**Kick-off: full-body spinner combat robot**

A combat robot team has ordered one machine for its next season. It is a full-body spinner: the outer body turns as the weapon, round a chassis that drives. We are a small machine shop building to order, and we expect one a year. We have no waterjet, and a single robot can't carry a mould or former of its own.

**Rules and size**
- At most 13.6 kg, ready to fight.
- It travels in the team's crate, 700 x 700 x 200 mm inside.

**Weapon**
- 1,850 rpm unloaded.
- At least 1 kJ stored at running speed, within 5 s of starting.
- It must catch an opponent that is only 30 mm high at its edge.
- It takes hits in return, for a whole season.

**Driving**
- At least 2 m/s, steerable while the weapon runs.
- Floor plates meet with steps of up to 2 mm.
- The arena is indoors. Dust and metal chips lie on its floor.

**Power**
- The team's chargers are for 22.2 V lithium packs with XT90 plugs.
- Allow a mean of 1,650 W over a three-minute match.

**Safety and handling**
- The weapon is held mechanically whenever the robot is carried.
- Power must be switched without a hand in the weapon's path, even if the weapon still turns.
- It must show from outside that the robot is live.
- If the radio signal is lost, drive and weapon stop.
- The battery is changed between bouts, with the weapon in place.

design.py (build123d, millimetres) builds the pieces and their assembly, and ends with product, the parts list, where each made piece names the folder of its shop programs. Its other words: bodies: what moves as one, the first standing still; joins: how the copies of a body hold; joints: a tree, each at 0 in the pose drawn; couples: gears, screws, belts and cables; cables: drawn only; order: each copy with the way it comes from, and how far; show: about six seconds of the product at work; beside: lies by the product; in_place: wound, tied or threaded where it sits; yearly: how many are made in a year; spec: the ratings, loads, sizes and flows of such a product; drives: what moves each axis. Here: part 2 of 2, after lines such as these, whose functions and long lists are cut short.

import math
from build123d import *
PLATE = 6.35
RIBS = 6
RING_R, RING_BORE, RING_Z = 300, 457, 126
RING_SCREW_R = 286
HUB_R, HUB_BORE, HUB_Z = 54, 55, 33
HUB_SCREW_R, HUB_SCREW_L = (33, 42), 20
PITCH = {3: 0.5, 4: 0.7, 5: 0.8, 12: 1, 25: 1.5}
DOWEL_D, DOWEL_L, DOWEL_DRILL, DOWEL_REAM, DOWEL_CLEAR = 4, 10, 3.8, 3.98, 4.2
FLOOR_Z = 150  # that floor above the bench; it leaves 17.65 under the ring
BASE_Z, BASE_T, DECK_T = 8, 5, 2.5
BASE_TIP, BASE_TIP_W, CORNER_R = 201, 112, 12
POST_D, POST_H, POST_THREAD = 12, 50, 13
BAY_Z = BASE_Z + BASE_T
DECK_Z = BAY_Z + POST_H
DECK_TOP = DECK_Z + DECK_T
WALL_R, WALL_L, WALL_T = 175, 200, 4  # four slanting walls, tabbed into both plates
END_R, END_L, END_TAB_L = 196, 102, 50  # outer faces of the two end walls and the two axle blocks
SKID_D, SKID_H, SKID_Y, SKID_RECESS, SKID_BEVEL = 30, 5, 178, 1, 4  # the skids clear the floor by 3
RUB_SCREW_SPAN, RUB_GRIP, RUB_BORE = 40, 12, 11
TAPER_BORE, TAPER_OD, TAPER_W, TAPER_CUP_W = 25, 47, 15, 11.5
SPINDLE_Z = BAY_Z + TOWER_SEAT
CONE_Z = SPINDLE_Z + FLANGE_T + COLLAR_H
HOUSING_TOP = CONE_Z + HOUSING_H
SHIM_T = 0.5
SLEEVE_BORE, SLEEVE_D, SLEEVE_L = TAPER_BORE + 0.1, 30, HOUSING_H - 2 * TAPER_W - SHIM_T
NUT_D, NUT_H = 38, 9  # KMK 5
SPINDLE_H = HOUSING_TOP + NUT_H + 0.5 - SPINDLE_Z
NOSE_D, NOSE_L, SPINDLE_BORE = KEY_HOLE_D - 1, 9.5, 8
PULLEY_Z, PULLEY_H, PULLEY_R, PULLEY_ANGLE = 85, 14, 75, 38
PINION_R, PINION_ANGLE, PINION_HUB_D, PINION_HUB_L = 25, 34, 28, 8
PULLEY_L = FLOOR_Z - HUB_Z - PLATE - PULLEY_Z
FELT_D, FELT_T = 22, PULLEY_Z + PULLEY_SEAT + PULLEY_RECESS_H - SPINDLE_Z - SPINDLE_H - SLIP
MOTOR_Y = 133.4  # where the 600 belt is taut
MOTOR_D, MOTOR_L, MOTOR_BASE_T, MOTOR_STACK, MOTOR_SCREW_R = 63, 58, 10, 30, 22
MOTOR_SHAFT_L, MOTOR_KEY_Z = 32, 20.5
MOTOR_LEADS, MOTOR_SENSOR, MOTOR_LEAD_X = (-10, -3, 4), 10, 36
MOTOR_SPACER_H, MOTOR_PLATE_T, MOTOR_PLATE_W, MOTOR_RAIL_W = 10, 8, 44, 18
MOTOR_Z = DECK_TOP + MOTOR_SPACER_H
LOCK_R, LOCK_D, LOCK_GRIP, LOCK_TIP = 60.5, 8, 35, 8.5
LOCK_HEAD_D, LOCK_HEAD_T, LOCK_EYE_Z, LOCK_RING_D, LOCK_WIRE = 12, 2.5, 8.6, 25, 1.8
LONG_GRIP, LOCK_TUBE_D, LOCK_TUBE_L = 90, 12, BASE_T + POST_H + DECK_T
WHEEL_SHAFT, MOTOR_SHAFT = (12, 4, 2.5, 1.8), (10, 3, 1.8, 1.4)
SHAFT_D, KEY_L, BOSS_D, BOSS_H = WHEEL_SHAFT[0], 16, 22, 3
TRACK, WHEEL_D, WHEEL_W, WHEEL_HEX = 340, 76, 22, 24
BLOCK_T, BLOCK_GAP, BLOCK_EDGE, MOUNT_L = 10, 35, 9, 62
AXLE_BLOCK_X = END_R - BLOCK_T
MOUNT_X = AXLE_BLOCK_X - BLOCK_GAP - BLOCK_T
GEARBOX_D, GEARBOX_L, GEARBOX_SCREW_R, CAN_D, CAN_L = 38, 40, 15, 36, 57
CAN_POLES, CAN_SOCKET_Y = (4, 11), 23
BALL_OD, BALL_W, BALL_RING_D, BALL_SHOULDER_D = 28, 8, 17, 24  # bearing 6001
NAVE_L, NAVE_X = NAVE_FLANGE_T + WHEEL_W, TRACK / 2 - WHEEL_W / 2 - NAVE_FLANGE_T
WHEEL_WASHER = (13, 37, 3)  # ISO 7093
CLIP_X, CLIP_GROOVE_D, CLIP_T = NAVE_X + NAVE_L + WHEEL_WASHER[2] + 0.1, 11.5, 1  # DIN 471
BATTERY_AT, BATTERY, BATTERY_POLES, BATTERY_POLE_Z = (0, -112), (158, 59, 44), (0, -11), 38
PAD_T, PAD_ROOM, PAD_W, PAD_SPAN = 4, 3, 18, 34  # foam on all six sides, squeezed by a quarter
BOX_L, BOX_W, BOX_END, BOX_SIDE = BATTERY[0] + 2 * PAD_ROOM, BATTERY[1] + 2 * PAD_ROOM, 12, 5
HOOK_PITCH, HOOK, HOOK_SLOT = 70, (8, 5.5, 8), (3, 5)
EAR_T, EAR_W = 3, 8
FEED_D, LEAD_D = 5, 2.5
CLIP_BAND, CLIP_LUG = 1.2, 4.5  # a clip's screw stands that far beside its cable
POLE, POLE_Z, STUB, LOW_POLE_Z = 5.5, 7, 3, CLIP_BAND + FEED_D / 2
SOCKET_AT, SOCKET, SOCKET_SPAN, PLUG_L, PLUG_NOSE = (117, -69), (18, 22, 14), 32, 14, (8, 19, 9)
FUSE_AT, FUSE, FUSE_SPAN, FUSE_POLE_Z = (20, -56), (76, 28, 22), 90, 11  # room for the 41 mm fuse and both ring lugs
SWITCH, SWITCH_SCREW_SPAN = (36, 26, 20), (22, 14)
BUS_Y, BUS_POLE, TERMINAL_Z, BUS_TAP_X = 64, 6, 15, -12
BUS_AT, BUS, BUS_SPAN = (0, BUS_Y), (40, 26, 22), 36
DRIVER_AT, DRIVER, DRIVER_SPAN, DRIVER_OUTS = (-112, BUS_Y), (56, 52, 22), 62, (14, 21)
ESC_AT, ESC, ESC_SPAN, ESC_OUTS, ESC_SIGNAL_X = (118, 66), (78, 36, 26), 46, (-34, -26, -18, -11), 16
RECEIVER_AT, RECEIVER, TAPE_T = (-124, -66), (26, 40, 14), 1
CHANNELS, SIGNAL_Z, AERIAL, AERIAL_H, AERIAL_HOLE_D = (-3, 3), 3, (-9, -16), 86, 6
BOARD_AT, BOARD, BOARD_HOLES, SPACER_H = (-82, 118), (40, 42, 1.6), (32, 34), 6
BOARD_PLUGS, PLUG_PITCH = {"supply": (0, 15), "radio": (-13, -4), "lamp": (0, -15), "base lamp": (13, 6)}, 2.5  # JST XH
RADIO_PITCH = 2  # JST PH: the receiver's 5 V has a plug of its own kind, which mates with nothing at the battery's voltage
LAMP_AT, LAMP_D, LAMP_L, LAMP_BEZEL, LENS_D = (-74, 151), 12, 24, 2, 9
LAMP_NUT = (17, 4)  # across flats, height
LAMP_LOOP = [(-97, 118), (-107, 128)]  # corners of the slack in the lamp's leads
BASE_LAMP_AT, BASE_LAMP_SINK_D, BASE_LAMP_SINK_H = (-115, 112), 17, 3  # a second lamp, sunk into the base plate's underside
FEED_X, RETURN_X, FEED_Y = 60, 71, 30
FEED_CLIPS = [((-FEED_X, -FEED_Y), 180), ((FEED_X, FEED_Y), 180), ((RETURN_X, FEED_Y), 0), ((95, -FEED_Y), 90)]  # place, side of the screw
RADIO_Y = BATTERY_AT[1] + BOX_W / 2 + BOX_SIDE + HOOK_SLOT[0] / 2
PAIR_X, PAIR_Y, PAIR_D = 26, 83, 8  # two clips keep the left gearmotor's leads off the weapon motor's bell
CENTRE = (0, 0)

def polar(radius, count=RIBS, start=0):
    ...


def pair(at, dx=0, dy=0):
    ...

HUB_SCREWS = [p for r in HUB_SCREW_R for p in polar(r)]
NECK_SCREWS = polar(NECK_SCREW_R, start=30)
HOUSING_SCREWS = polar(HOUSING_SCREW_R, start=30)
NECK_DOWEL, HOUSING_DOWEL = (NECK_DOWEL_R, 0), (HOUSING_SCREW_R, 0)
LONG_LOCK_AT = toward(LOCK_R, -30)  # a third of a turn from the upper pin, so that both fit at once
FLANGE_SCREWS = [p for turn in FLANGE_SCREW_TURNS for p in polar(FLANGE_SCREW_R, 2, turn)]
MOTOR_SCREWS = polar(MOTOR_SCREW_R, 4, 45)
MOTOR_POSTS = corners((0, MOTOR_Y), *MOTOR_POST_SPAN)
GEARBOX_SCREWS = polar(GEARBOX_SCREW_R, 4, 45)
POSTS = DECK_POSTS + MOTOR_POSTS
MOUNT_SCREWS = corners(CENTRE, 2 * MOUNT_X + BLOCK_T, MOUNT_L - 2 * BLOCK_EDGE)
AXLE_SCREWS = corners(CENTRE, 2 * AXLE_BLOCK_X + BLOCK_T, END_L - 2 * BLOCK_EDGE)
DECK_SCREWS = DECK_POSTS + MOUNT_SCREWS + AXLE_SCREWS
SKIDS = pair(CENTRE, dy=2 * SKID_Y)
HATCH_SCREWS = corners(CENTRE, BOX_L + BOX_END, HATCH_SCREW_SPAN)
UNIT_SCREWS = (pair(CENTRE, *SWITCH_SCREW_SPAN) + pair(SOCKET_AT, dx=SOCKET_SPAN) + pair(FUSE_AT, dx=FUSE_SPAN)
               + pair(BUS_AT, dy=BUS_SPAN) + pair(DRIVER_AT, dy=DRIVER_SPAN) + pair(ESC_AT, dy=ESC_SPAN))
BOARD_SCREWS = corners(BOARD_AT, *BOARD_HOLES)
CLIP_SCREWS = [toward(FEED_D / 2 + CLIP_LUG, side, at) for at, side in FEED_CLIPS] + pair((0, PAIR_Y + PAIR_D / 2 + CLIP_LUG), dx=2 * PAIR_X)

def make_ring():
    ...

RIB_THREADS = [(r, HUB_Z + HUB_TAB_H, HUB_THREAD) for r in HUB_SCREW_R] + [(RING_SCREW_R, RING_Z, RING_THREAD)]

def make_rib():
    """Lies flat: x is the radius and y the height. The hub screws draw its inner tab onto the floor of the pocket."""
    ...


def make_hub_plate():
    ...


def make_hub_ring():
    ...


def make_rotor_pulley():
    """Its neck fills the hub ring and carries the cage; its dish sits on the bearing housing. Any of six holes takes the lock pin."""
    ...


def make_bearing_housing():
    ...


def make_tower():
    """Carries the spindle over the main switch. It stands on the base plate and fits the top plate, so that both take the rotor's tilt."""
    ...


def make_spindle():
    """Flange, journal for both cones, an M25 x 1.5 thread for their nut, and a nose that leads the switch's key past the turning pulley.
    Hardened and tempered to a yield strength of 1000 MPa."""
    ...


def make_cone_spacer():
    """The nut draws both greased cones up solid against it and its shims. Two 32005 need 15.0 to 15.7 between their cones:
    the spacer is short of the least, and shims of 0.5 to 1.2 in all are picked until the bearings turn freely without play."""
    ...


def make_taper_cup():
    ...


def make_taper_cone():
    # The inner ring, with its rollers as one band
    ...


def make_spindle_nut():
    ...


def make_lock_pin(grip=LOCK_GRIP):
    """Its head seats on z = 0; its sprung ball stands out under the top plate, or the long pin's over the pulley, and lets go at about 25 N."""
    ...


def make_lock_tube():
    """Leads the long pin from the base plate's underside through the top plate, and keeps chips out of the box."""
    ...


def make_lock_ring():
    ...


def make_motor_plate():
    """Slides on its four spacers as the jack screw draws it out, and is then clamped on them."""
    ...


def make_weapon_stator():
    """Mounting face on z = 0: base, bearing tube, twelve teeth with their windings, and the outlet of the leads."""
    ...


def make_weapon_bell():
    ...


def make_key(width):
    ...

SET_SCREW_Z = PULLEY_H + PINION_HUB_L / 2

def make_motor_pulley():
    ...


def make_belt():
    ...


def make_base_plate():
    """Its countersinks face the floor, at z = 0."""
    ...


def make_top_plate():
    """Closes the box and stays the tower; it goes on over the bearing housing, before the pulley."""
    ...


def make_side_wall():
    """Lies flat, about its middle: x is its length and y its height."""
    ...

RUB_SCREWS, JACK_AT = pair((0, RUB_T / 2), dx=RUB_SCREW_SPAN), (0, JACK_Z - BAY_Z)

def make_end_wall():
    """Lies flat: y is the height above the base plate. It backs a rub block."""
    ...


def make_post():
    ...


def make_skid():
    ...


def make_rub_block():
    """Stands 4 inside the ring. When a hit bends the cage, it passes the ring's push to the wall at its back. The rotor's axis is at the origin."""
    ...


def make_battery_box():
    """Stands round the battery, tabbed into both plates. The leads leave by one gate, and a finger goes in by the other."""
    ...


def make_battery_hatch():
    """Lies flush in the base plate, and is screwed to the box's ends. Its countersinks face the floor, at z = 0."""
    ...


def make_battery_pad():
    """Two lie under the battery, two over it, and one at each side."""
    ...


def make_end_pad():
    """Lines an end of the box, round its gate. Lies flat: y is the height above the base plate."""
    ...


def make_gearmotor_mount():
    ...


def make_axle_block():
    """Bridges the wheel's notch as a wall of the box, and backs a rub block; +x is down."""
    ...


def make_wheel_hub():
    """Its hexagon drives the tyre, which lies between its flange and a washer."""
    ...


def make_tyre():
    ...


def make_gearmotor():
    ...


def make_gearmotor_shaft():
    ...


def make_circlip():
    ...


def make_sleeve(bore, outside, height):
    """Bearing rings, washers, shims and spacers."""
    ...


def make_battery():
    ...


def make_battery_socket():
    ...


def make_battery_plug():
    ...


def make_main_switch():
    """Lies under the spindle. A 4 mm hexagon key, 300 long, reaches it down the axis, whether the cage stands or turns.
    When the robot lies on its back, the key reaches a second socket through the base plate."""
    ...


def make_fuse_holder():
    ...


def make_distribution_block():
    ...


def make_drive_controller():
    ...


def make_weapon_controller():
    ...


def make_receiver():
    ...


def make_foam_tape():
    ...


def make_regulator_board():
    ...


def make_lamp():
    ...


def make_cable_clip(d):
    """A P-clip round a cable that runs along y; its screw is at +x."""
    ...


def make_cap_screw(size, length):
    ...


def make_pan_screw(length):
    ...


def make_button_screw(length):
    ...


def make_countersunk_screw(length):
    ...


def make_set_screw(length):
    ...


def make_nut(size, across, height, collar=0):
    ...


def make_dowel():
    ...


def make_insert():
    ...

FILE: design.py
# Places

ON_BACK = Location((0, 0, FLOOR_Z), (0, 180, 0))
OVER = Rot(0, 180, 0)
AXLES = [ON_BACK * Pos(0, 0, WHEEL_D / 2) * Rot(0, s * 90, 0) for s in (1, -1)]  # left, right
SIDES = [ON_BACK * Pos(0, 0, BAY_Z) * Rot(0, 0, turn) for turn in (0, 180, 90, 270)]  # left, right, the motor's end, the battery's end
MOTOR = ON_BACK * Pos(0, MOTOR_Y, MOTOR_Z)
PINION = ON_BACK * Pos(0, MOTOR_Y, PULLEY_Z)
BOX = ON_BACK * Pos(*BATTERY_AT, BAY_Z)
PADS = ([Pos(*p, z) for z in (PAD_T / 2, POST_H - PAD_T / 2) for p in pair(CENTRE, dy=PAD_SPAN)]
        + [Pos(*p, POST_H / 2) * Rot(90, 0, 0) for p in pair(CENTRE, dy=BOX_W - PAD_T)])
XT90_PLACE = ON_BACK * Pos(*SOCKET_AT, BAY_Z) * Rot(0, 0, -90)
TAPERS = [ON_BACK * Pos(0, 0, CONE_Z + TAPER_W) * OVER, ON_BACK * Pos(0, 0, HOUSING_TOP - TAPER_W)]
LOCK_DRAWN = Pos(0, BASE_TIP, LOCK_HEAD_D / 2) * Rot(90, 0, 0)
LONG_DRAWN = Rot(0, 0, 180) * Pos(0, BASE_TIP + LOCK_GRIP - LONG_GRIP, LOCK_HEAD_D / 2) * Rot(90, 0, 0)
LAMPS = [ON_BACK * Pos(*LAMP_AT, DECK_TOP), ON_BACK * Pos(*BASE_LAMP_AT, BASE_Z + BASE_LAMP_SINK_H) * OVER]
LAMP_NUTS = [ON_BACK * Pos(*LAMP_AT, DECK_Z) * OVER, ON_BACK * Pos(*BASE_LAMP_AT, BAY_Z)]
UPRIGHT = Plane.YZ.location  # what lies flat stands up, and faces +x
BOARD_Z = BAY_Z + SPACER_H


def on(at, z):
    """A place on the chassis."""
    return ON_BACK * Pos(*at, z)


def in_keyseat(shaft):
    return Pos(shaft[0] / 2 - shaft[2], 0, 0) * Rot(0, 90, 0)


if __name__ == "__main__":
    rib, post, skid, rub_block = make_rib(), make_post(), make_skid(), make_rub_block()
    side_wall, end_wall, battery_pad, end_pad = make_side_wall(), make_end_wall(), make_battery_pad(), make_end_pad()
    mount, axle_block, wheel_hub, tyre = make_gearmotor_mount(), make_axle_block(), make_wheel_hub(), make_tyre()
    gearmotor, gearmotor_shaft, wheel_key, circlip = make_gearmotor(), make_gearmotor_shaft(), make_key(WHEEL_SHAFT[1]), make_circlip()
    cup, cone, dowel, insert = make_taper_cup(), make_taper_cone(), make_dowel(), make_insert()
    ball_outer, ball_inner = make_sleeve(BALL_RING_D + 0.1, BALL_OD, BALL_W), make_sleeve(SHAFT_D, BALL_RING_D, BALL_W)
    washer, wheel_washer, lock_nut = make_sleeve(5.3, 10, 1), make_sleeve(*WHEEL_WASHER), make_nut(5, 8, 4.7, 1.5)
    board_spacer, motor_spacer = make_sleeve(3.2, 6, SPACER_H), make_sleeve(5.3, 10, MOTOR_SPACER_H)
    m3x8, m3x12, m4x16, m4x35, m5x16, m5x30 = [make_cap_screw(*size) for size in ((3, 8), (3, 12), (4, 16), (4, 35), (5, 16), (5, 30))]
    sunk12, sunk16, sunk35 = [make_countersunk_screw(length) for length in (12, 16, 35)]
    button12, button16, button20 = [make_button_screw(length) for length in (12, 16, 20)]
    pan, feed_clip, pair_clip = make_pan_screw(HUB_SCREW_L), make_cable_clip(FEED_D), make_cable_clip(PAIR_D)
    lamp, lamp_nut = make_lamp(), make_nut(LAMP_D, *LAMP_NUT)
    assembly = Compound(children=[
        Pos(0, 0, RING_Z) * make_ring(),  # Ring-1
        *[Rot(0, 0, 360 * k / RIBS) * Rot(90, 0, 0) * rib for k in range(RIBS)],  # Rib
        Pos(0, 0, HUB_Z) * make_hub_plate(),  # Hub plate-1
        Pos(0, 0, HUB_Z + PLATE) * make_hub_ring(),  # Hub ring-1
        *[Pos(*p, HUB_Z + 2 * PLATE) * pan for p in HUB_SCREWS],  # Hub screw
        *[Pos(*p, RING_Z + PLATE) * m3x12 for p in polar(RING_SCREW_R)],  # Ring screw
        *[Pos(*p, HUB_Z) * OVER * m5x16 for p in NECK_SCREWS],  # Neck screw
        on(CENTRE, PULLEY_Z) * make_rotor_pulley(),  # Rotor pulley-1
        *[on(p, PULLEY_Z + PULLEY_H) * button16 for p in HOUSING_SCREWS],  # Pulley screw
        *[on(p, z - DOWEL_L / 2) * dowel for p, z in ((HOUSING_DOWEL, HOUSING_TOP), (NECK_DOWEL, PULLEY_Z + PULLEY_L))],  # Dowel
        on(CENTRE, CONE_Z) * make_bearing_housing(),  # Bearing housing-1
        *[place * cup for place in TAPERS],  # Rotor bearing cup
        *[place * cone for place in TAPERS],  # Rotor bearing cone
        on(CENTRE, CONE_Z + TAPER_W) * make_cone_spacer(),  # Cone spacer-1
        on(CENTRE, CONE_Z + TAPER_W + SLEEVE_L) * make_sleeve(SLEEVE_BORE, SLEEVE_D, SHIM_T),  # Cone shim-1
        on(CENTRE, SPINDLE_Z) * make_spindle(),  # Spindle-1
        on(CENTRE, HOUSING_TOP) * make_spindle_nut(),  # Spindle nut-1
        on(CENTRE, SPINDLE_Z + SPINDLE_H) * make_sleeve(NOSE_D, FELT_D, FELT_T),  # Felt ring-1
        on(CENTRE, BAY_Z) * make_tower(),  # Tower-1
        *[on(p, BASE_Z) * OVER * sunk35 for p in FLANGE_SCREWS],  # Spindle screw
        LOCK_DRAWN * make_lock_pin(),  # Lock pin-1
        LOCK_DRAWN * make_lock_ring(),  # Lock ring-1
        LONG_DRAWN * make_lock_pin(LONG_GRIP),  # Long lock pin-1
        LONG_DRAWN * make_lock_ring(),  # Long lock ring-1
        on(LONG_LOCK_AT, BASE_Z) * make_lock_tube(),  # Lock tube-1
        on(CENTRE, BASE_Z) * make_base_plate(),  # Base plate-1
        on(CENTRE, DECK_Z) * make_top_plate(),  # Top plate-1
        *[side * Rot(0, 0, 45) * Pos(WALL_R, 0, POST_H / 2) * UPRIGHT * side_wall for side in SIDES],  # Side wall
        *[side * Pos(END_R - PLATE, 0, 0) * UPRIGHT * end_wall for side in SIDES[2:]],  # End wall
        *[on(p, BAY_Z) * post for p in POSTS],  # Post
        *[on(p, BASE_Z) * OVER * sunk16 for p in POSTS + MOUNT_SCREWS],  # Base screw
        *[on(p, BASE_Z) * OVER * button12 for p in AXLE_SCREWS],  # Axle block screw
        *[on(p, DECK_TOP) * button12 for p in DECK_SCREWS],  # Top screw
        *[side * rub_block for side in SIDES],  # Rub block
        *[side * UPRIGHT * Pos(*p, END_R + RUB_GRIP) * washer for side in SIDES for p in RUB_SCREWS],  # Rub block washer
        *[side * UPRIGHT * Pos(*p, END_R + RUB_GRIP + 1) * button20 for side in SIDES for p in RUB_SCREWS],  # Rub block screw
        *[on(p, BASE_Z) * OVER * skid for p in SKIDS],  # Skid
        *[on(p, BASE_Z - SKID_H + SKID_RECESS) * OVER * sunk16 for p in SKIDS],  # Skid screw
        *[on(p, BAY_Z) * lock_nut for p in SKIDS],  # Skid nut
        MOTOR * make_motor_plate(),  # Motor plate-1
        MOTOR * make_weapon_stator(),  # Weapon motor stator-1
        MOTOR * make_weapon_bell(),  # Weapon motor bell-1
        *[MOTOR * Pos(*p, MOTOR_PLATE_T) * sunk16 for p in MOTOR_SCREWS],  # Motor screw
        *[on(p, DECK_TOP) * motor_spacer for p in MOTOR_POSTS],  # Motor spacer
        *[on(p, MOTOR_Z + MOTOR_PLATE_T) * washer for p in MOTOR_POSTS],  # Tension washer
        *[on(p, MOTOR_Z + MOTOR_PLATE_T + 1) * m5x30 for p in MOTOR_POSTS],  # Tension screw
        SIDES[2] * UPRIGHT * Pos(*JACK_AT, END_R) * m4x35,  # Jack screw-1
        MOTOR * Pos(0, 0, MOTOR_KEY_Z) * in_keyseat(MOTOR_SHAFT) * make_key(MOTOR_SHAFT[1]),  # Pulley key-1
        PINION * make_motor_pulley(),  # Motor pulley-1
        PINION * Pos(0, MOTOR_SHAFT[0] / 2 + 6, SET_SCREW_Z) * Rot(-90, 0, 0) * make_set_screw(6),  # Set screw-1
        on(CENTRE, PULLEY_Z) * make_belt(),  # Belt-1
        *[axle * Pos(0, 0, MOUNT_X) * mount for axle in AXLES],  # Gearmotor mount
        *[axle * Pos(0, 0, MOUNT_X) * gearmotor for axle in AXLES],  # Gearmotor
        *[axle * Pos(0, 0, MOUNT_X) * gearmotor_shaft for axle in AXLES],  # Gearmotor shaft
        *[axle * Pos(*p, MOUNT_X + BLOCK_T) * m4x16 for axle in AXLES for p in GEARBOX_SCREWS],  # Gearmotor screw
        *[axle * Pos(0, 0, TRACK / 2) * in_keyseat(WHEEL_SHAFT) * wheel_key for axle in AXLES],  # Wheel key
        *[axle * Pos(0, 0, NAVE_X) * wheel_hub for axle in AXLES],  # Wheel hub
        *[axle * Pos(0, 0, TRACK / 2) * tyre for axle in AXLES],  # Tyre
        *[axle * Pos(0, 0, NAVE_X + NAVE_L) * wheel_washer for axle in AXLES],  # Wheel washer
        *[axle * Pos(0, 0, CLIP_X) * circlip for axle in AXLES],  # Circlip
        *[side * Pos(AXLE_BLOCK_X, 0, WHEEL_D / 2 - BAY_Z) * Rot(0, 90, 0) * axle_block for side in SIDES[:2]],  # Axle block
        *[axle * Pos(0, 0, AXLE_BLOCK_X) * ball_outer for axle in AXLES],  # Axle bearing outer ring
        *[axle * Pos(0, 0, AXLE_BLOCK_X) * ball_inner for axle in AXLES],  # Axle bearing inner ring
        BOX * make_battery_box(),  # Battery box-1
        *[BOX * Pos(*p) * OVER * insert for p in HATCH_SCREWS],  # Hatch insert
        BOX * Pos(0, 0, -BASE_T) * make_battery_hatch(),  # Battery hatch-1
        *[BOX * Pos(*p, -BASE_T) * OVER * sunk12 for p in HATCH_SCREWS],  # Hatch screw
        *[BOX * place * battery_pad for place in PADS],  # Battery pad
        *[BOX * Pos(*p) * UPRIGHT * end_pad for p in pair(CENTRE, dx=BOX_L - PAD_T)],  # End pad
        BOX * Pos(0, 0, PAD_ROOM) * make_battery(),  # Battery-1
        XT90_PLACE * make_battery_socket(),  # Battery socket-1
        XT90_PLACE * Pos(SOCKET[0] / 2, 0, POLE_Z) * make_battery_plug(),  # Battery plug-1
        on(CENTRE, BAY_Z) * make_main_switch(),  # Main switch-1
        on(FUSE_AT, BAY_Z) * make_fuse_holder(),  # Fuse holder-1
        on(BUS_AT, BAY_Z) * make_distribution_block(),  # Distribution block-1
        on(DRIVER_AT, BAY_Z) * make_drive_controller(),  # Drive controller-1
        on(ESC_AT, BAY_Z) * make_weapon_controller(),  # Weapon controller-1
        *[on(p, BAY_Z + EAR_T) * m3x8 for p in UNIT_SCREWS + CLIP_SCREWS],  # Unit screw
        *[on(p, BAY_Z) * Rot(0, 0, side) * feed_clip for p, side in FEED_CLIPS],  # Feed clip
        *[on(p, BAY_Z) * Rot(0, 0, 90) * pair_clip for p in pair((0, PAIR_Y), dx=2 * PAIR_X)],  # Pair clip
        on(RECEIVER_AT, BAY_Z) * make_foam_tape(),  # Foam tape-1
        on(RECEIVER_AT, BAY_Z + TAPE_T) * make_receiver(),  # Receiver-1
        *[on(p, BAY_Z) * board_spacer for p in BOARD_SCREWS],  # Board spacer
        on(BOARD_AT, BOARD_Z) * Rot(0, 0, 180) * make_regulator_board(),  # Regulator board-1
        *[on(p, BOARD_Z + BOARD[2]) * m3x12 for p in BOARD_SCREWS],  # Board screw
        *[place * lamp for place in LAMPS],  # Power lamp
        *[place * lamp_nut for place in LAMP_NUTS],  # Lamp nut
    ])


# Wiring: all of it stays on the chassis, so no cable passes a joint
# A lead ends on its terminal or pin, without its own ferrule or plug

LIVE_Z, FEED_Z, FUSE_Z, OUT_Z = [BAY_Z + z for z in (POLE_Z, LOW_POLE_Z, FUSE_POLE_Z, TERMINAL_Z)]
POLES = (("red", -1), ("black", 1))


def laid(v, z=FLOOR_Z):
    """A point of the chassis (with z = 0, a direction) as the robot lies."""
    return [round(-v[0], 2), round(v[1], 2), round(z - v[2], 2)]


def wire(d, colour, *way):
    """A silicone lead along straight runs, bent to 3.3 diameters at each corner."""
    points = [Vector(c) for c in way]
    runs = [(b - a).normalized() for a, b in zip(points, points[1:])]
    stations = [(points[0], runs[0])]
    for corner, before, after in zip(points[1:], runs, runs[1:]):
        tangent = 3.3 * d * math.tan(math.radians(before.get_angle(after)) / 2)
        stations += [(corner - before * tangent, before), (corner + after * tangent, after)]
    stations.append((points[-1], runs[-1]))
    return {"d": d, "finish": f"{colour} rubber", "through": [["chassis", laid(tuple(p)), laid(tuple(w), 0)] for p, w in stations]}


def mouth(at, size, side):
    """x at the mouths of the terminals on that side of a unit."""
    return at[0] + side * (size[0] / 2 + STUB)


def battery_lead(colour, side):
    """Out through the box's gate, and down to the plug in a loop that lets it be drawn."""
    x, y, z = SOCKET_AT[0] + side * POLE, BATTERY_AT[1] + BATTERY_POLES[side < 0], BAY_Z + PAD_ROOM + BATTERY_POLE_Z
    plug = SOCKET_AT[1] - SOCKET[0] / 2 - PLUG_L - STUB
    return wire(FEED_D, colour, (mouth(BATTERY_AT, BATTERY, 1), y, z), (x, y, z), (x, y, LIVE_Z), (x, plug, LIVE_Z))


def feeds():
    """Red from the socket to the fuse, on through the tower to the switch, and to the distribution block; black straight to the block."""
    (red, _), (black, _) = pair(SOCKET_AT, dx=-2 * POLE)
    socket, bus, y = SOCKET_AT[1] + SOCKET[0] / 2 + STUB, mouth(BUS_AT, BUS, 1), FUSE_AT[1]
    inlet, outlet, bow = mouth(FUSE_AT, FUSE, 1), mouth(FUSE_AT, FUSE, -1), -FEED_Y - 2 * FEED_D
    return [wire(FEED_D, "red", (red, socket, LIVE_Z), (red, bow, LIVE_Z), (inlet + 27, bow, LIVE_Z), (inlet + 9, y, FUSE_Z), (inlet, y, FUSE_Z)),
            wire(FEED_D, "red", (outlet, y, FUSE_Z), (outlet - 9, y, FUSE_Z), (-FEED_X, y, FEED_Z), (-FEED_X, 0, FEED_Z), (mouth(CENTRE, SWITCH, -1), 0, FEED_Z)),
            wire(FEED_D, "red", (mouth(CENTRE, SWITCH, 1), 0, FEED_Z), (FEED_X, 0, FEED_Z), (FEED_X, BUS_Y - BUS_POLE, FEED_Z), (bus, BUS_Y - BUS_POLE, FEED_Z)),
            wire(FEED_D, "black", (black, socket, LIVE_Z), (black, -FEED_Y, FEED_Z), (RETURN_X, -FEED_Y, FEED_Z), (RETURN_X, BUS_Y + BUS_POLE, FEED_Z),
                 (bus, BUS_Y + BUS_POLE, FEED_Z))]


def controller_lead(colour, side, at, size):
    """From the distribution block to a controller, with a bow for slack."""
    way, y = math.copysign(1, at[0]), BUS_Y + side * BUS_POLE
    start, end = mouth(BUS_AT, BUS, way), mouth(at, size, -way)
    return wire(FEED_D, colour, (start, y, OUT_Z), (start + 8 * way, y, OUT_Z), ((start + end) / 2, y, OUT_Z + 8), (end - 8 * way, y, OUT_Z), (end, y, OUT_Z))


def drive_lead(colour, side, pole):
    """From the drive controller to a gearmotor; the left one's leads pass behind the distribution block, through two clips."""
    start = (mouth(DRIVER_AT, DRIVER, 1), BUS_Y + side * DRIVER_OUTS[pole], OUT_Z)
    x = side * (MOUNT_X - GEARBOX_L - CAN_L + CAN_POLES[pole])
    y, z = PAIR_Y + (pole - 0.5) * PAIR_D / 2, BAY_Z + CLIP_BAND + PAIR_D / 2
    clipped = [(start[0] + 14, start[1], OUT_Z), (-PAIR_X - 14, y, z), (6 - PAIR_X, y, z), (-6, y, z + 4), (6, y, z + 4), (PAIR_X - 6, y, z),
               (x, y, z), (x, y, z + 26), (x, 2 * CAN_SOCKET_Y, z + 26), (x, CAN_SOCKET_Y + 6, WHEEL_D / 2)]
    return wire(3.5, colour, start, *(clipped if side > 0 else [(x, start[1], WHEEL_D / 2)]), (x, CAN_SOCKET_Y, WHEEL_D / 2))


def weapon_lead(d, colour, y, out):
    """From the motor down through the top plate's notch, with slack for the motor's travel."""
    x, y, z, end = ESC_AT[0] + out, MOTOR_Y + y, MOTOR_Z - MOTOR_BASE_T / 2, ESC_AT[1] + ESC[1] / 2 + STUB
    turn = y - MOTOR_LEAD_X / 2
    return wire(d, colour, (MOTOR_LEAD_X, y, z), (MOTOR_LEAD_X + 16, y, z), (MOTOR_LEAD_X + 26, y, OUT_Z + 6), (x, turn, OUT_Z), (x, end, OUT_Z))


def board_pin(plug, side, z):
    """Above a pin of one of the board's plugs; the board lies turned by half a turn, and the radio's plug stands along y."""
    x, y = BOARD_AT[0] - BOARD_PLUGS[plug][0], BOARD_AT[1] - BOARD_PLUGS[plug][1]
    return (x, y - side * RADIO_PITCH / 2, z) if plug == "radio" else (x - side * PLUG_PITCH / 2, y, z)


def board_leads(colour, side):
    """From the distribution block; over the right gearbox to the receiver; and to the lamp,
    in a loop that lets the top plate be lifted, but is too short to reach the weapon motor's bell. The last go to the base plate's lamp."""
    top, low, bus = BOARD_Z + BOARD[2], DECK_TOP - LAMP_L, BAY_Z + BUS[2] + 2
    tap, arch, high = (BUS_TAP_X, BUS_Y + side * BUS_POLE), bus + 10 + 2 * side, DECK_Z - 3 - side
    socket = (RECEIVER_AT[0], RECEIVER_AT[1] + side * PLUG_PITCH / 2)
    pin, loop = (LAMP_AT[0] + side * PLUG_PITCH / 2, LAMP_AT[1]), low - 8 - side
    base_pin, base_top = (BASE_LAMP_AT[0] + side * PLUG_PITCH / 2, BASE_LAMP_AT[1]), BASE_Z + BASE_LAMP_SINK_H + LAMP_L
    bow = base_top + 8 - 1.5 * side
    return [wire(1.5, colour, (*tap, bus), (*tap, arch), board_pin("supply", side, arch), board_pin("supply", side, top)),
            wire(1.5, colour, board_pin("radio", side, top), board_pin("radio", side, high), (*socket, high), (*socket, BAY_Z + TAPE_T + RECEIVER[2] + STUB)),
            wire(1.5, colour, board_pin("lamp", side, top), board_pin("lamp", side, loop), *[(*at, loop) for at in LAMP_LOOP], (*pin, loop), (*pin, low)),
            wire(1.5, colour, board_pin("base lamp", side, top), board_pin("base lamp", side, bow), (*base_pin, bow), (*base_pin, base_top))]


def radio_leads():
    """Two pass under the right gearbox to the drive controller; the third along the box's hooks and under the left gearbox."""
    y, z, low = RECEIVER_AT[1] + RECEIVER[1] / 2 + STUB, BAY_Z + TAPE_T + SIGNAL_Z, BAY_Z + SIGNAL_Z
    drives = [wire(LEAD_D, "white", (RECEIVER_AT[0] + x, y, z), (RECEIVER_AT[0] + x, BUS_Y - DRIVER[1] / 2 - STUB, low)) for x in CHANNELS]
    start, end, hooks, x = mouth(RECEIVER_AT, RECEIVER, 1), HOOK_PITCH + 16, DECK_Z - HOOK_SLOT[1] + LEAD_D / 2, ESC_AT[0] + ESC_SIGNAL_X
    return drives + [wire(LEAD_D, "white", (start, RADIO_Y, z), (start + 10, RADIO_Y, z), (-end, RADIO_Y, hooks), (end, RADIO_Y, hooks),
                          (x, SOCKET_AT[1] + 10, hooks - 10), (x, -FEED_Y, low), (x, ESC_AT[1] - ESC[1] / 2 - STUB, low))]


# Product

def copies(name, first, last=None):
    """copies("Rib", 6) are Rib-1 to Rib-6; copies("Post", 3, 6) are Post-3 to Post-6."""
    return [f"{name}-{k}" for k in (range(first, last + 1) if last else range(1, first + 1))]


def thread(size, start, end, male=False):
    return {"male": male, "d": size, "pitch": PITCH[size], "from": list(start), "to": list(end)}


def made(folder, material="aluminium 6061-T6", finish="aluminium", **more):
    return {"folder": folder, "material": material, "finish": finish, **more}


def unit(name, material, finish, grams, **more):
    return {"bought": name, "material": material, "finish": finish, "grams": grams, **more}


def put(what, way, travel):
    return {"put": [what] if isinstance(what, str) else what, "from": way, "travel": travel}


TOP, UNDER = [0, 0, -1], [0, 0, 1]  # the chassis's top side and its underside, as it lies
OUTWARD = [[-1, 0, 0], [1, 0, 0], [0, 1, 0], [0, -1, 0]]  # from each of SIDES
TAPER = "taper roller bearing 32005, 25 x 47 x 15"
WEAPON_MOTOR = "brushless outrunner motor 5330, 63 x 58, shaft 10, 250 KV, 22.2 V, 1500 W, with Hall sensors"
GEARMOTOR = "planetary gear motor 38 mm, 26:1, 22.2 V, 200 W, 600 rpm, 1.8 N m, with suppression capacitors"
XT90 = "XT90 battery connector, keyed, 90 A"
LOCK = "detent pin 8 x 35 with ring, stainless, 30 kN double shear"
LONG_LOCK = "detent pin 8 x 90 with ring, stainless, 30 kN double shear"


def wheel_body(k):
    return [f"{name}-{k}" for name in ("Gearmotor shaft", "Wheel key", "Wheel hub", "Tyre", "Wheel washer", "Circlip", "Axle bearing inner ring")]


def drive_steps(k, out):
    """One wheel drive is built aside, from the gearmotor outward, and set on the base as a whole."""
    return [
        {"group": f"axle block {k}", "steps": [{"put": [f"Axle block-{k}"]}, put([f"Axle bearing outer ring-{k}", f"Axle bearing inner ring-{k}"], [-out, 0, 0], 12)]},
        {"group": f"drive {k}", "steps": [
            {"put": [f"Gearmotor-{k}", f"Gearmotor shaft-{k}"]},
            put(f"Gearmotor mount-{k}", [out, 0, 0], 60),
            put(copies("Gearmotor screw", 4 * k - 3, 4 * k), [out, 0, 0], 20),
            put(f"Wheel key-{k}", [0, 0, -out], 8),
            put(f"Wheel hub-{k}", [out, 0, 0], 45),
            put(f"Tyre-{k}", [out, 0, 0], 45),
            put(f"Wheel washer-{k}", [out, 0, 0], 18),
            put(f"Circlip-{k}", [out, 0, 0], 14),
            put(f"@axle block {k}", [out, 0, 0], 14)]},
        put(f"@drive {k}", TOP, 70)]


def rub_steps(k, way):
    return [put(f"Rub block-{k}", way, 10), put(copies("Rub block washer", 2 * k - 1, 2 * k), way, 20), put(copies("Rub block screw", 2 * k - 1, 2 * k), way, 40)]


product = {
    "name": "Full-body spinner combat robot, lying on its back",
    "yearly": 1,
    "pieces": {
        "Ring": made("ring"),
        "Rib": made("rib", threads=[thread(3, (r, z, 0), (r, z - depth, 0)) for r, z, depth in RIB_THREADS]),
        "Hub plate": made("hub_plate"),
        "Hub ring": made("hub_ring"),
        "Rotor pulley": made("rotor_pulley", "aluminium 7075-T6"),
        "Bearing housing": made("bearing_housing", "aluminium 7075-T6"),
        "Spindle": made("spindle", "alloy steel 42CrMo4", "steel"),
        "Cone spacer": made("cone_spacer", "alloy steel 42CrMo4", "steel"),
        "Tower": made("tower"),
        "Lock tube": made("lock_tube"),
        "Base plate": made("base_plate"),
        "Top plate": made("top_plate"),
        "Side wall": made("side_wall"),
        "End wall": made("end_wall"),
        "Post": made("post"),
        "Rub block": made("rub_block", "HDPE", "white plastic"),
        "Skid": made("skid", "HDPE", "white plastic"),
        "Motor plate": made("motor_plate"),
        "Gearmotor mount": made("gearmotor_mount"),
        "Axle block": made("axle_block"),
        "Wheel hub": made("wheel_hub"),
        "Battery box": made("battery_box", "PA12", "white plastic"),
        "Battery hatch": made("battery_hatch"),
        "Battery pad": made("battery_pad", "foam", "grey rubber"),
        "End pad": made("end_pad", "foam", "grey rubber"),
        "Regulator board": made("regulator_board", "FR4", "green plastic"),
        "Rotor bearing cup": unit(TAPER, "bearing steel 100Cr6", "ground steel", 36),
        "Rotor bearing cone": unit(TAPER, "bearing steel 100Cr6", "ground steel", 74),
        "Cone shim": unit("shim ring 25 x 30 x 0.5, steel", "steel", "steel", 0.8),
        "Felt ring": unit("felt ring 14 x 22 x 2", "felt", "grey rubber", 0.1),
        "Spindle nut": unit("self-locking bearing nut M25x1.5, KMK 5", "steel", "zinc steel", 35, threads=[thread(25, (0, 0, 0), (0, 0, NUT_H))]),
        "Lock pin": unit(LOCK, "stainless steel 304", "stainless steel", 21),
        "Lock ring": unit(LOCK, "stainless steel 304", "stainless steel", 1.45),
        "Long lock pin": unit(LONG_LOCK, "stainless steel 304", "stainless steel", 43),
        "Long lock ring": unit(LONG_LOCK, "stainless steel 304", "stainless steel", 1.45),
        "Weapon motor stator": unit(WEAPON_MOTOR, "aluminium, copper and silicon steel", "grey anodised", 400,
                                    threads=[thread(5, (*p, 0), (*p, 1 - MOTOR_BASE_T)) for p in MOTOR_SCREWS]),
        "Weapon motor bell": unit(WEAPON_MOTOR, "steel", "steel", 270),
        "Motor pulley": unit("V-belt pulley SPZ, one groove, pitch diameter 50, bore 10, keyway", "aluminium 6061", "aluminium", 71,
                             threads=[thread(5, (0, MOTOR_SHAFT[0] / 2, SET_SCREW_Z), (0, PINION_HUB_D / 2, SET_SCREW_Z))]),
        "Belt": unit("cogged V-belt XPZ, 9.7 x 8, pitch length 600", "rubber", "black rubber", 39, flexible=True),
        "Motor spacer": unit("aluminium round spacer M5 x 10, plain, outside 10", "aluminium", "aluminium", 1.52),
        "Gearmotor": unit(GEARMOTOR, "steel", "zinc steel", 480, threads=[thread(4, (*p, 0), (*p, -8)) for p in GEARBOX_SCREWS]),
        "Gearmotor shaft": unit(GEARMOTOR, "steel C45", "steel", 65),
        "Tyre": unit("polyurethane wheel 76 x 22, hexagon bore 24", "TPU", "grey rubber", 95),
        "Wheel washer": unit("large or penny washer ISO7093 M12, 37 x 3, zinc steel", "mild steel", "zinc steel", 22.2),
        "Pulley key": unit("parallel key DIN6885 A 3 x 3 x 16, steel C45", "steel C45", "bright steel", 1.08),
        "Wheel key": unit("parallel key DIN6885 A 4 x 4 x 16, steel C45", "steel C45", "bright steel", 1.9),
        "Circlip": unit("external circlip DIN471 12", "spring steel", "blackened steel", 0.5, flexible=True),

        "Axle bearing outer ring": {"bought": "BEARING 6001"},
        "Axle bearing inner ring": {"bought": "BEARING 6001"},
        "Battery": unit("lithium polymer battery pack 6S, 22.2 V, 6 Ah, 60C", "lithium polymer", "silver plastic", 830),
        "Battery socket": unit(XT90, "PA6", "yellow plastic", 12),
        "Battery plug": unit(XT90, "PA6", "yellow plastic", 8),
        "Main switch": unit("main power switch for a hexagon key, with a socket at each end, 48 V, 120 A", "PA6", "white plastic", 50),
        "Fuse holder": unit("MIDI fuse 80 A, 32 V, in its holder", "PA6", "grey plastic", 50),
        "Distribution block": unit("two-pole distribution terminal block 125 A", "PA6", "grey plastic", 70),
        "Drive controller": unit("brushed motor speed controller, two channels of 25 A, 6 to 30 V, with failsafe and low-voltage cut-off", "aluminium", "aluminium", 95),
        "Weapon controller": unit("sensored brushless speed controller 120 A, 6S, with braking, failsafe and low-voltage cut-off", "aluminium", "aluminium", 150),
        "Receiver": unit("radio receiver 2.4 GHz, six channels, 5 V, with mixer and heading-hold yaw gyro", "ABS", "grey plastic", 16),
        "Foam tape": unit("double-sided foam tape 24 x 38 x 1", "foam", "grey rubber", 0.3),
        "Power lamp": unit("LED power lamp M12 for a panel, 24 V DC, 0.4 W", "PC", "red plastic", 4, threads=[thread(LAMP_D, (0, 0, 0), (0, 0, 2 - LAMP_L), True)]),
        "Lamp nut": unit("hexagon panel nut M12x1", "PA6", "white plastic", 0.6, threads=[thread(LAMP_D, (0, 0, 0), (0, 0, LAMP_NUT[1]))]),
        "Feed clip": unit("nylon P-clip 5 mm, 8 wide, M3", "PA6", "white plastic", 0.5),
        "Pair clip": unit("nylon P-clip 8 mm, 8 wide, M3", "PA6", "white plastic", 0.6),
        "Board spacer": unit("round spacer M3 x 6, bore 3.2, outside 6, nylon", "PA6", "white plastic", 0.1),
        "Hub screw": unit("six-lobe pan head screw ISO14583 M3x20, class 10.9", "bolt steel 23MnB4", "zinc steel", 1.4,
                          threads=[thread(3, (0, 0, 0), (0, 0, -HUB_SCREW_L), True)]),
        "Ring screw": {"bought": "ISO4762 M3x12", "finish": "zinc steel"},
        "Neck screw": {"bought": "ISO4762 M5x16", "finish": "zinc steel"},
        "Tension screw": {"bought": "ISO4762 M5x30", "finish": "zinc steel"},
        "Jack screw": {"bought": "ISO4762 M4x35", "finish": "zinc steel"},
        "Gearmotor screw": {"bought": "ISO4762 M4x16", "finish": "zinc steel"},
        "Unit screw": {"bought": "ISO4762 M3x8", "finish": "zinc steel"},
        "Board screw": {"bought": "ISO4762 M3x12", "finish": "zinc steel"},
        "Spindle screw": {"bought": "ISO10642 M5x35", "finish": "zinc steel"},
        "Motor screw": {"bought": "ISO10642 M5x16", "finish": "zinc steel"},
        "Base screw": {"bought": "ISO10642 M5x16", "finish": "zinc steel"},
        "Skid screw": {"bought": "ISO10642 M5x16", "finish": "zinc steel"},
        "Hatch screw": {"bought": "ISO10642 M5x12", "finish": "zinc steel"},
        "Top screw": {"bought": "ISO7380 M5x12", "finish": "zinc steel"},
        "Axle block screw": {"bought": "ISO7380 M5x12", "finish": "zinc steel"},
        "Pulley screw": {"bought": "ISO7380 M5x16", "finish": "zinc steel"},
        "Rub block screw": {"bought": "ISO7380 M5x20", "finish": "zinc steel"},
        "Set screw": {"bought": "ISO4026 M5x6"},
        "Dowel": {"bought": "ISO2338 4x10"},
        "Hatch insert": {"bought": "INSERT M5x8"},
        "Rub block washer": {"bought": "ISO7089 M5"},
        "Tension washer": {"bought": "ISO7089 M5"},
        "Skid nut": {"bought": "ISO7040 M5"},
    },
    "bodies": {
        "chassis": ["Base plate-1"],
        "rotor": ["Ring-1", *copies("Rib", RIBS), "Hub plate-1", "Hub ring-1", *copies("Hub screw", len(HUB_SCREWS)), *copies("Ring screw", RIBS),
                  *copies("Neck screw", RIBS), "Rotor pulley-1", *copies("Pulley screw", RIBS), *copies("Dowel", 2), "Bearing housing-1",
                  *copies("Rotor bearing cup", 2)],
        "weapon motor": ["Weapon motor bell-1", "Pulley key-1", "Motor pulley-1", "Set screw-1"],
        "left wheel": wheel_body(1),
        "right wheel": wheel_body(2),
    },
    "beside": ["Lock pin-1", "Lock ring-1", "Long lock pin-1", "Long lock ring-1"],
    "joins": [
        *[[f"Rotor bearing cup-{k}", "Bearing housing-1", "press"] for k in (1, 2)],
        ["Dowel-1", "Bearing housing-1", "press"],
        ["Dowel-2", "Rotor pulley-1", "press"],
        ["Lock tube-1", "Base plate-1", "press"],
        *[[f"Axle bearing outer ring-{k}", f"Axle block-{k}", "press"] for k in (1, 2)],
        *[[f"Circlip-{k}", f"Gearmotor shaft-{k}", "snap"] for k in (1, 2)],
        *[[insert, "Battery box-1", "press"] for insert in copies("Hatch insert", 4)],
        *[[pad, "Battery box-1", "glue"] for pad in copies("End pad", 2)],
        *[[pad, back, "glue"] for k, back in ((1, "Battery hatch-1"), (3, "Top plate-1"), (5, "Battery box-1")) for pad in copies("Battery pad", k, k + 1)],
        ["Felt ring-1", "Spindle-1", "glue"],
        ["Foam tape-1", "Base plate-1", "glue"],
        ["Receiver-1", "Foam tape-1", "glue"],
    ],
    "joints": [
        {"name": "rotor", "type": "hinge", "on": "chassis", "moves": "rotor", "at": laid((0, 0, CONE_Z + TAPER_W)), "axis": TOP},
        {"name": "weapon motor", "type": "hinge", "on": "chassis", "moves": "weapon motor", "at": laid((0, MOTOR_Y, MOTOR_Z)), "axis": TOP},
        {"name": "left wheel", "type": "hinge", "on": "chassis", "moves": "left wheel", "at": laid((TRACK / 2, 0, WHEEL_D / 2)), "axis": [-1, 0, 0]},
        {"name": "right wheel", "type": "hinge", "on": "chassis", "moves": "right wheel", "at": laid((-TRACK / 2, 0, WHEEL_D / 2)), "axis": [-1, 0, 0]},
    ],
    # Belt and pulleys have no guard: they lie within the weapon, and the lock pin holds both while the robot is handled.
    "couples": [{"follows": "weapon motor", "drive": "rotor", "between": ["Motor pulley-1", "Rotor pulley-1"], "belt": "Belt-1"}],
    # The weapon motor gives 0.038 N m an ampere, times 3: 65 A rated, and its controller is set to 80 A.
    # At 150 N a run, and a friction of only 0.2, the belt wedges enough for 14 N m at the rotor; it slips only at a hit.
    # Unloaded the motor would turn the rotor at 1850 rpm. The ribs fan the air with about 6.5 N m, so it runs near 1530, after 3 s, and stores 1.35 kJ.
    # That drag takes 19 N of each tyre's 56 N of grip, or 0.73 N m; the receiver's gyro trims both wheels against it, and holds the heading.
    # A wheel slips at 2.1 N m, which takes 8 A; its controller is set to 20 A. At 600 rpm the robot drives 2.4 m/s.
    "drives": [
        {"joint": "rotor", "by": ["Weapon motor stator-1", "Weapon motor bell-1"], "rated": 7, "peak": 8.7, "speed": 11100},
        {"joint": "left wheel", "by": ["Gearmotor-1", "Gearmotor shaft-1"], "rated": 1.8, "peak": 5, "speed": 3600},
        {"joint": "right wheel", "by": ["Gearmotor-2", "Gearmotor shaft-2"], "rated": 1.8, "peak": 5, "speed": 3600},
    ],
    # 22.2 V rail, 74 A running and 120 A for seconds: battery, XT90 plug, 80 A fuse, main switch, distribution block, on 6 mm2 leads. The switch cuts everything.
    #   A match takes 3.7 of the pack's 6 Ah. Its cells are bare: the fuse, first after the plug, guards them against a short.
    #   The weapon controller cuts off at 3.3 V a cell and the drive controller at 3.0, so that the robot still drives when its weapon has stopped.
    #   Weapon motor: weapon controller (120 A), three phases of 6 mm2; its Hall sensors: a five-core lead to the same controller.
    #   Left and right gearmotor: one 25 A channel of the drive controller each, on two leads of 2.5 mm2.
    #   Regulator board: two leads of 0.5 mm2 from the distribution block to its own 0.5 A fuse. It feeds the two power lamps, 15 mA each.
    # 5 V rail, 0.5 A: the regulator board alone feeds the receiver and its gyro, on two leads of 0.2 mm2.
    #   Three radio leads carry pulses of 1 to 2 ms and ground to the controllers, which brake their motors when the pulses stop.
    "cables": [
        *[battery_lead(colour, side) for colour, side in POLES],
        *feeds(),
        *[controller_lead(colour, side, at, size) for at, size in ((ESC_AT, ESC), (DRIVER_AT, DRIVER)) for colour, side in POLES],
        *[weapon_lead(4.5, colour, y, out) for colour, y, out in zip(("blue", "yellow", "orange"), MOTOR_LEADS, ESC_OUTS)],
        weapon_lead(3, "grey", MOTOR_SENSOR, ESC_OUTS[-1]),
        *[drive_lead(colour, side, pole) for side in (1, -1) for pole, colour in enumerate(("blue", "yellow"))],
        *[lead for colour, side in POLES for lead in board_leads(colour, side)],
        *radio_leads(),
    ],
    "order": [
        {"put": ["Base plate-1"]},
        put("Lock tube-1", TOP, 60),
        put("Power lamp-2", UNDER, 28),
        put("Lamp nut-2", TOP, 25),
        put(copies("Skid", 2), UNDER, 12),
        put(copies("Skid screw", 2), UNDER, 20),
        put(copies("Skid nut", 2), TOP, 12),
        put(["Battery socket-1", "Main switch-1", "Fuse holder-1", "Distribution block-1", "Drive controller-1", "Weapon controller-1"], TOP, 30),
        put(copies("Feed clip", len(FEED_CLIPS)) + copies("Pair clip", 2), TOP, 12),
        put(copies("Unit screw", len(UNIT_SCREWS + CLIP_SCREWS)), TOP, 26),
        put(copies("Board spacer", 4), TOP, 8),
        put("Regulator board-1", TOP, 20),
        put(copies("Board screw", 4), TOP, 16),
        put("Foam tape-1", TOP, 8),
        put("Receiver-1", TOP, 20),
        put("Tower-1", TOP, 30),  # the switch has its two leads on by now
        put("Spindle-1", TOP, 40),
        put(copies("Spindle screw", len(FLANGE_SCREWS)), UNDER, 40),
        put(copies("Post", len(POSTS)), TOP, 20),
        put(copies("Base screw", len(POSTS)), UNDER, 20),
        *drive_steps(1, -1),
        *drive_steps(2, 1),
        put(copies("Base screw", len(POSTS) + 1, len(POSTS + MOUNT_SCREWS)), UNDER, 20),
        put(copies("Axle block screw", len(AXLE_SCREWS)), UNDER, 16),
        {"group": "housing", "steps": [
            {"put": ["Bearing housing-1"]},
            put("Dowel-1", TOP, 8),
            put("Rotor bearing cup-1", UNDER, 20),
            put("Rotor bearing cup-2", TOP, 20)]},
        put("Rotor bearing cone-1", TOP, 70),
        put("Cone spacer-1", TOP, 55),
        put("Cone shim-1", TOP, 40),
        put("@housing", TOP, 70),
        put("Rotor bearing cone-2", TOP, 40),
        put("Spindle nut-1", TOP, 22),
        put("Felt ring-1", TOP, 12),
        {"group": "box", "steps": [
            {"put": ["Battery box-1"]},
            put(copies("Hatch insert", 4), UNDER, 12),
            put("End pad-1", [1, 0, 0], 10),
            put("End pad-2", [-1, 0, 0], 10),
            put("Battery pad-5", [0, -1, 0], 10),
            put("Battery pad-6", [0, 1, 0], 10)]},
        put("@box", TOP, 60),
        put(copies("Side wall", 4) + copies("End wall", 2), TOP, 60),
        {"group": "top", "steps": [{"put": ["Top plate-1"]}, put("Power lamp-1", TOP, 28), put("Lamp nut-1", UNDER, 25), put(copies("Battery pad", 3, 4), UNDER, 10)]},
        put("@top", TOP, 70),  # all leads are laid; the weapon motor's stand up through the notch, and are plugged to it there
        put(copies("Top screw", len(DECK_SCREWS)), TOP, 16),
        *[step for k, way in enumerate(OUTWARD, 1) for step in rub_steps(k, way)],
        {"group": "weapon drive", "steps": [
            {"put": ["Weapon motor stator-1", "Weapon motor bell-1"]},
            put("Motor plate-1", TOP, 40),
            put(copies("Motor screw", 4), TOP, 20),
            put("Pulley key-1", [-1, 0, 0], 8),
            put("Motor pulley-1", TOP, 32),
            put("Set screw-1", [0, 1, 0], 12)]},
        put(copies("Motor spacer", 4), TOP, 12),
        put("@weapon drive", TOP, 75),
        put(copies("Tension washer", 4), TOP, 5),
        put(copies("Tension screw", 4), TOP, 35),
        {"group": "pulley", "steps": [{"put": ["Rotor pulley-1"]}, put("Dowel-2", TOP, 8)]},
        put("@pulley", TOP, 30),
        put(copies("Pulley screw", RIBS), TOP, 20),
        {"put": ["Belt-1"], "in_place": "wound"},  # it is endless, and goes over both rims while the motor plate is slid in
        put("Jack screw-1", OUTWARD[2], 40),
        # The battery is changed from below, by the hatch's four screws
        put("Battery-1", UNDER, 60),
        {"put": ["Battery plug-1"], "path": [[0, -14, 0], [0, 0, 30]]},
        {"group": "hatch", "steps": [{"put": ["Battery hatch-1"]}, put(copies("Battery pad", 2), TOP, 8)]},
        put("@hatch", UNDER, 14),
        put(copies("Hatch screw", 4), UNDER, 16),
        {"group": "cage", "steps": [
            {"put": ["Hub plate-1"]},
            put(copies("Rib", RIBS), TOP, 10),
            put("Hub ring-1", UNDER, 20),
            put(copies("Hub screw", len(HUB_SCREWS)), UNDER, 25),
            put("Ring-1", UNDER, 20),
            put(copies("Ring screw", RIBS), UNDER, 16)]},
        # The chassis stands on its wheels; the cage is lowered on the neck, turned until it drops on the dowel, and screwed from the same side
        put("@cage", TOP, 110),
        put(copies("Neck screw", RIBS), TOP, 20),
        put(["Lock pin-1", "Lock ring-1"], [0, 1, 0], 100),
        put(["Long lock pin-1", "Long lock ring-1"], [0, -1, 0], 100),
    ],
    "show": [
        {"move": {"rotor": 180}, "seconds": 1.5},
        {"move": {"rotor": 720, "left wheel": 720, "right wheel": 720}, "seconds": 2, "steady": True},
        {"move": {"rotor": 1260, "left wheel": 1260, "right wheel": 180}, "seconds": 1.5, "steady": True},
        {"move": {"rotor": 1440, "left wheel": 1440, "right wheel": 360}, "seconds": 1.2},
    ],
    # The watts are the mean of a three-minute match, 1450 of them the rotor's; the rpm are the unloaded ones.
    "spec": {"grams": 11500, "size": [2 * RING_R, None, FLOOR_Z], "volts": 22.2, "watts": 1650, "run_hours": 0.05, "rpm": 1850},
}
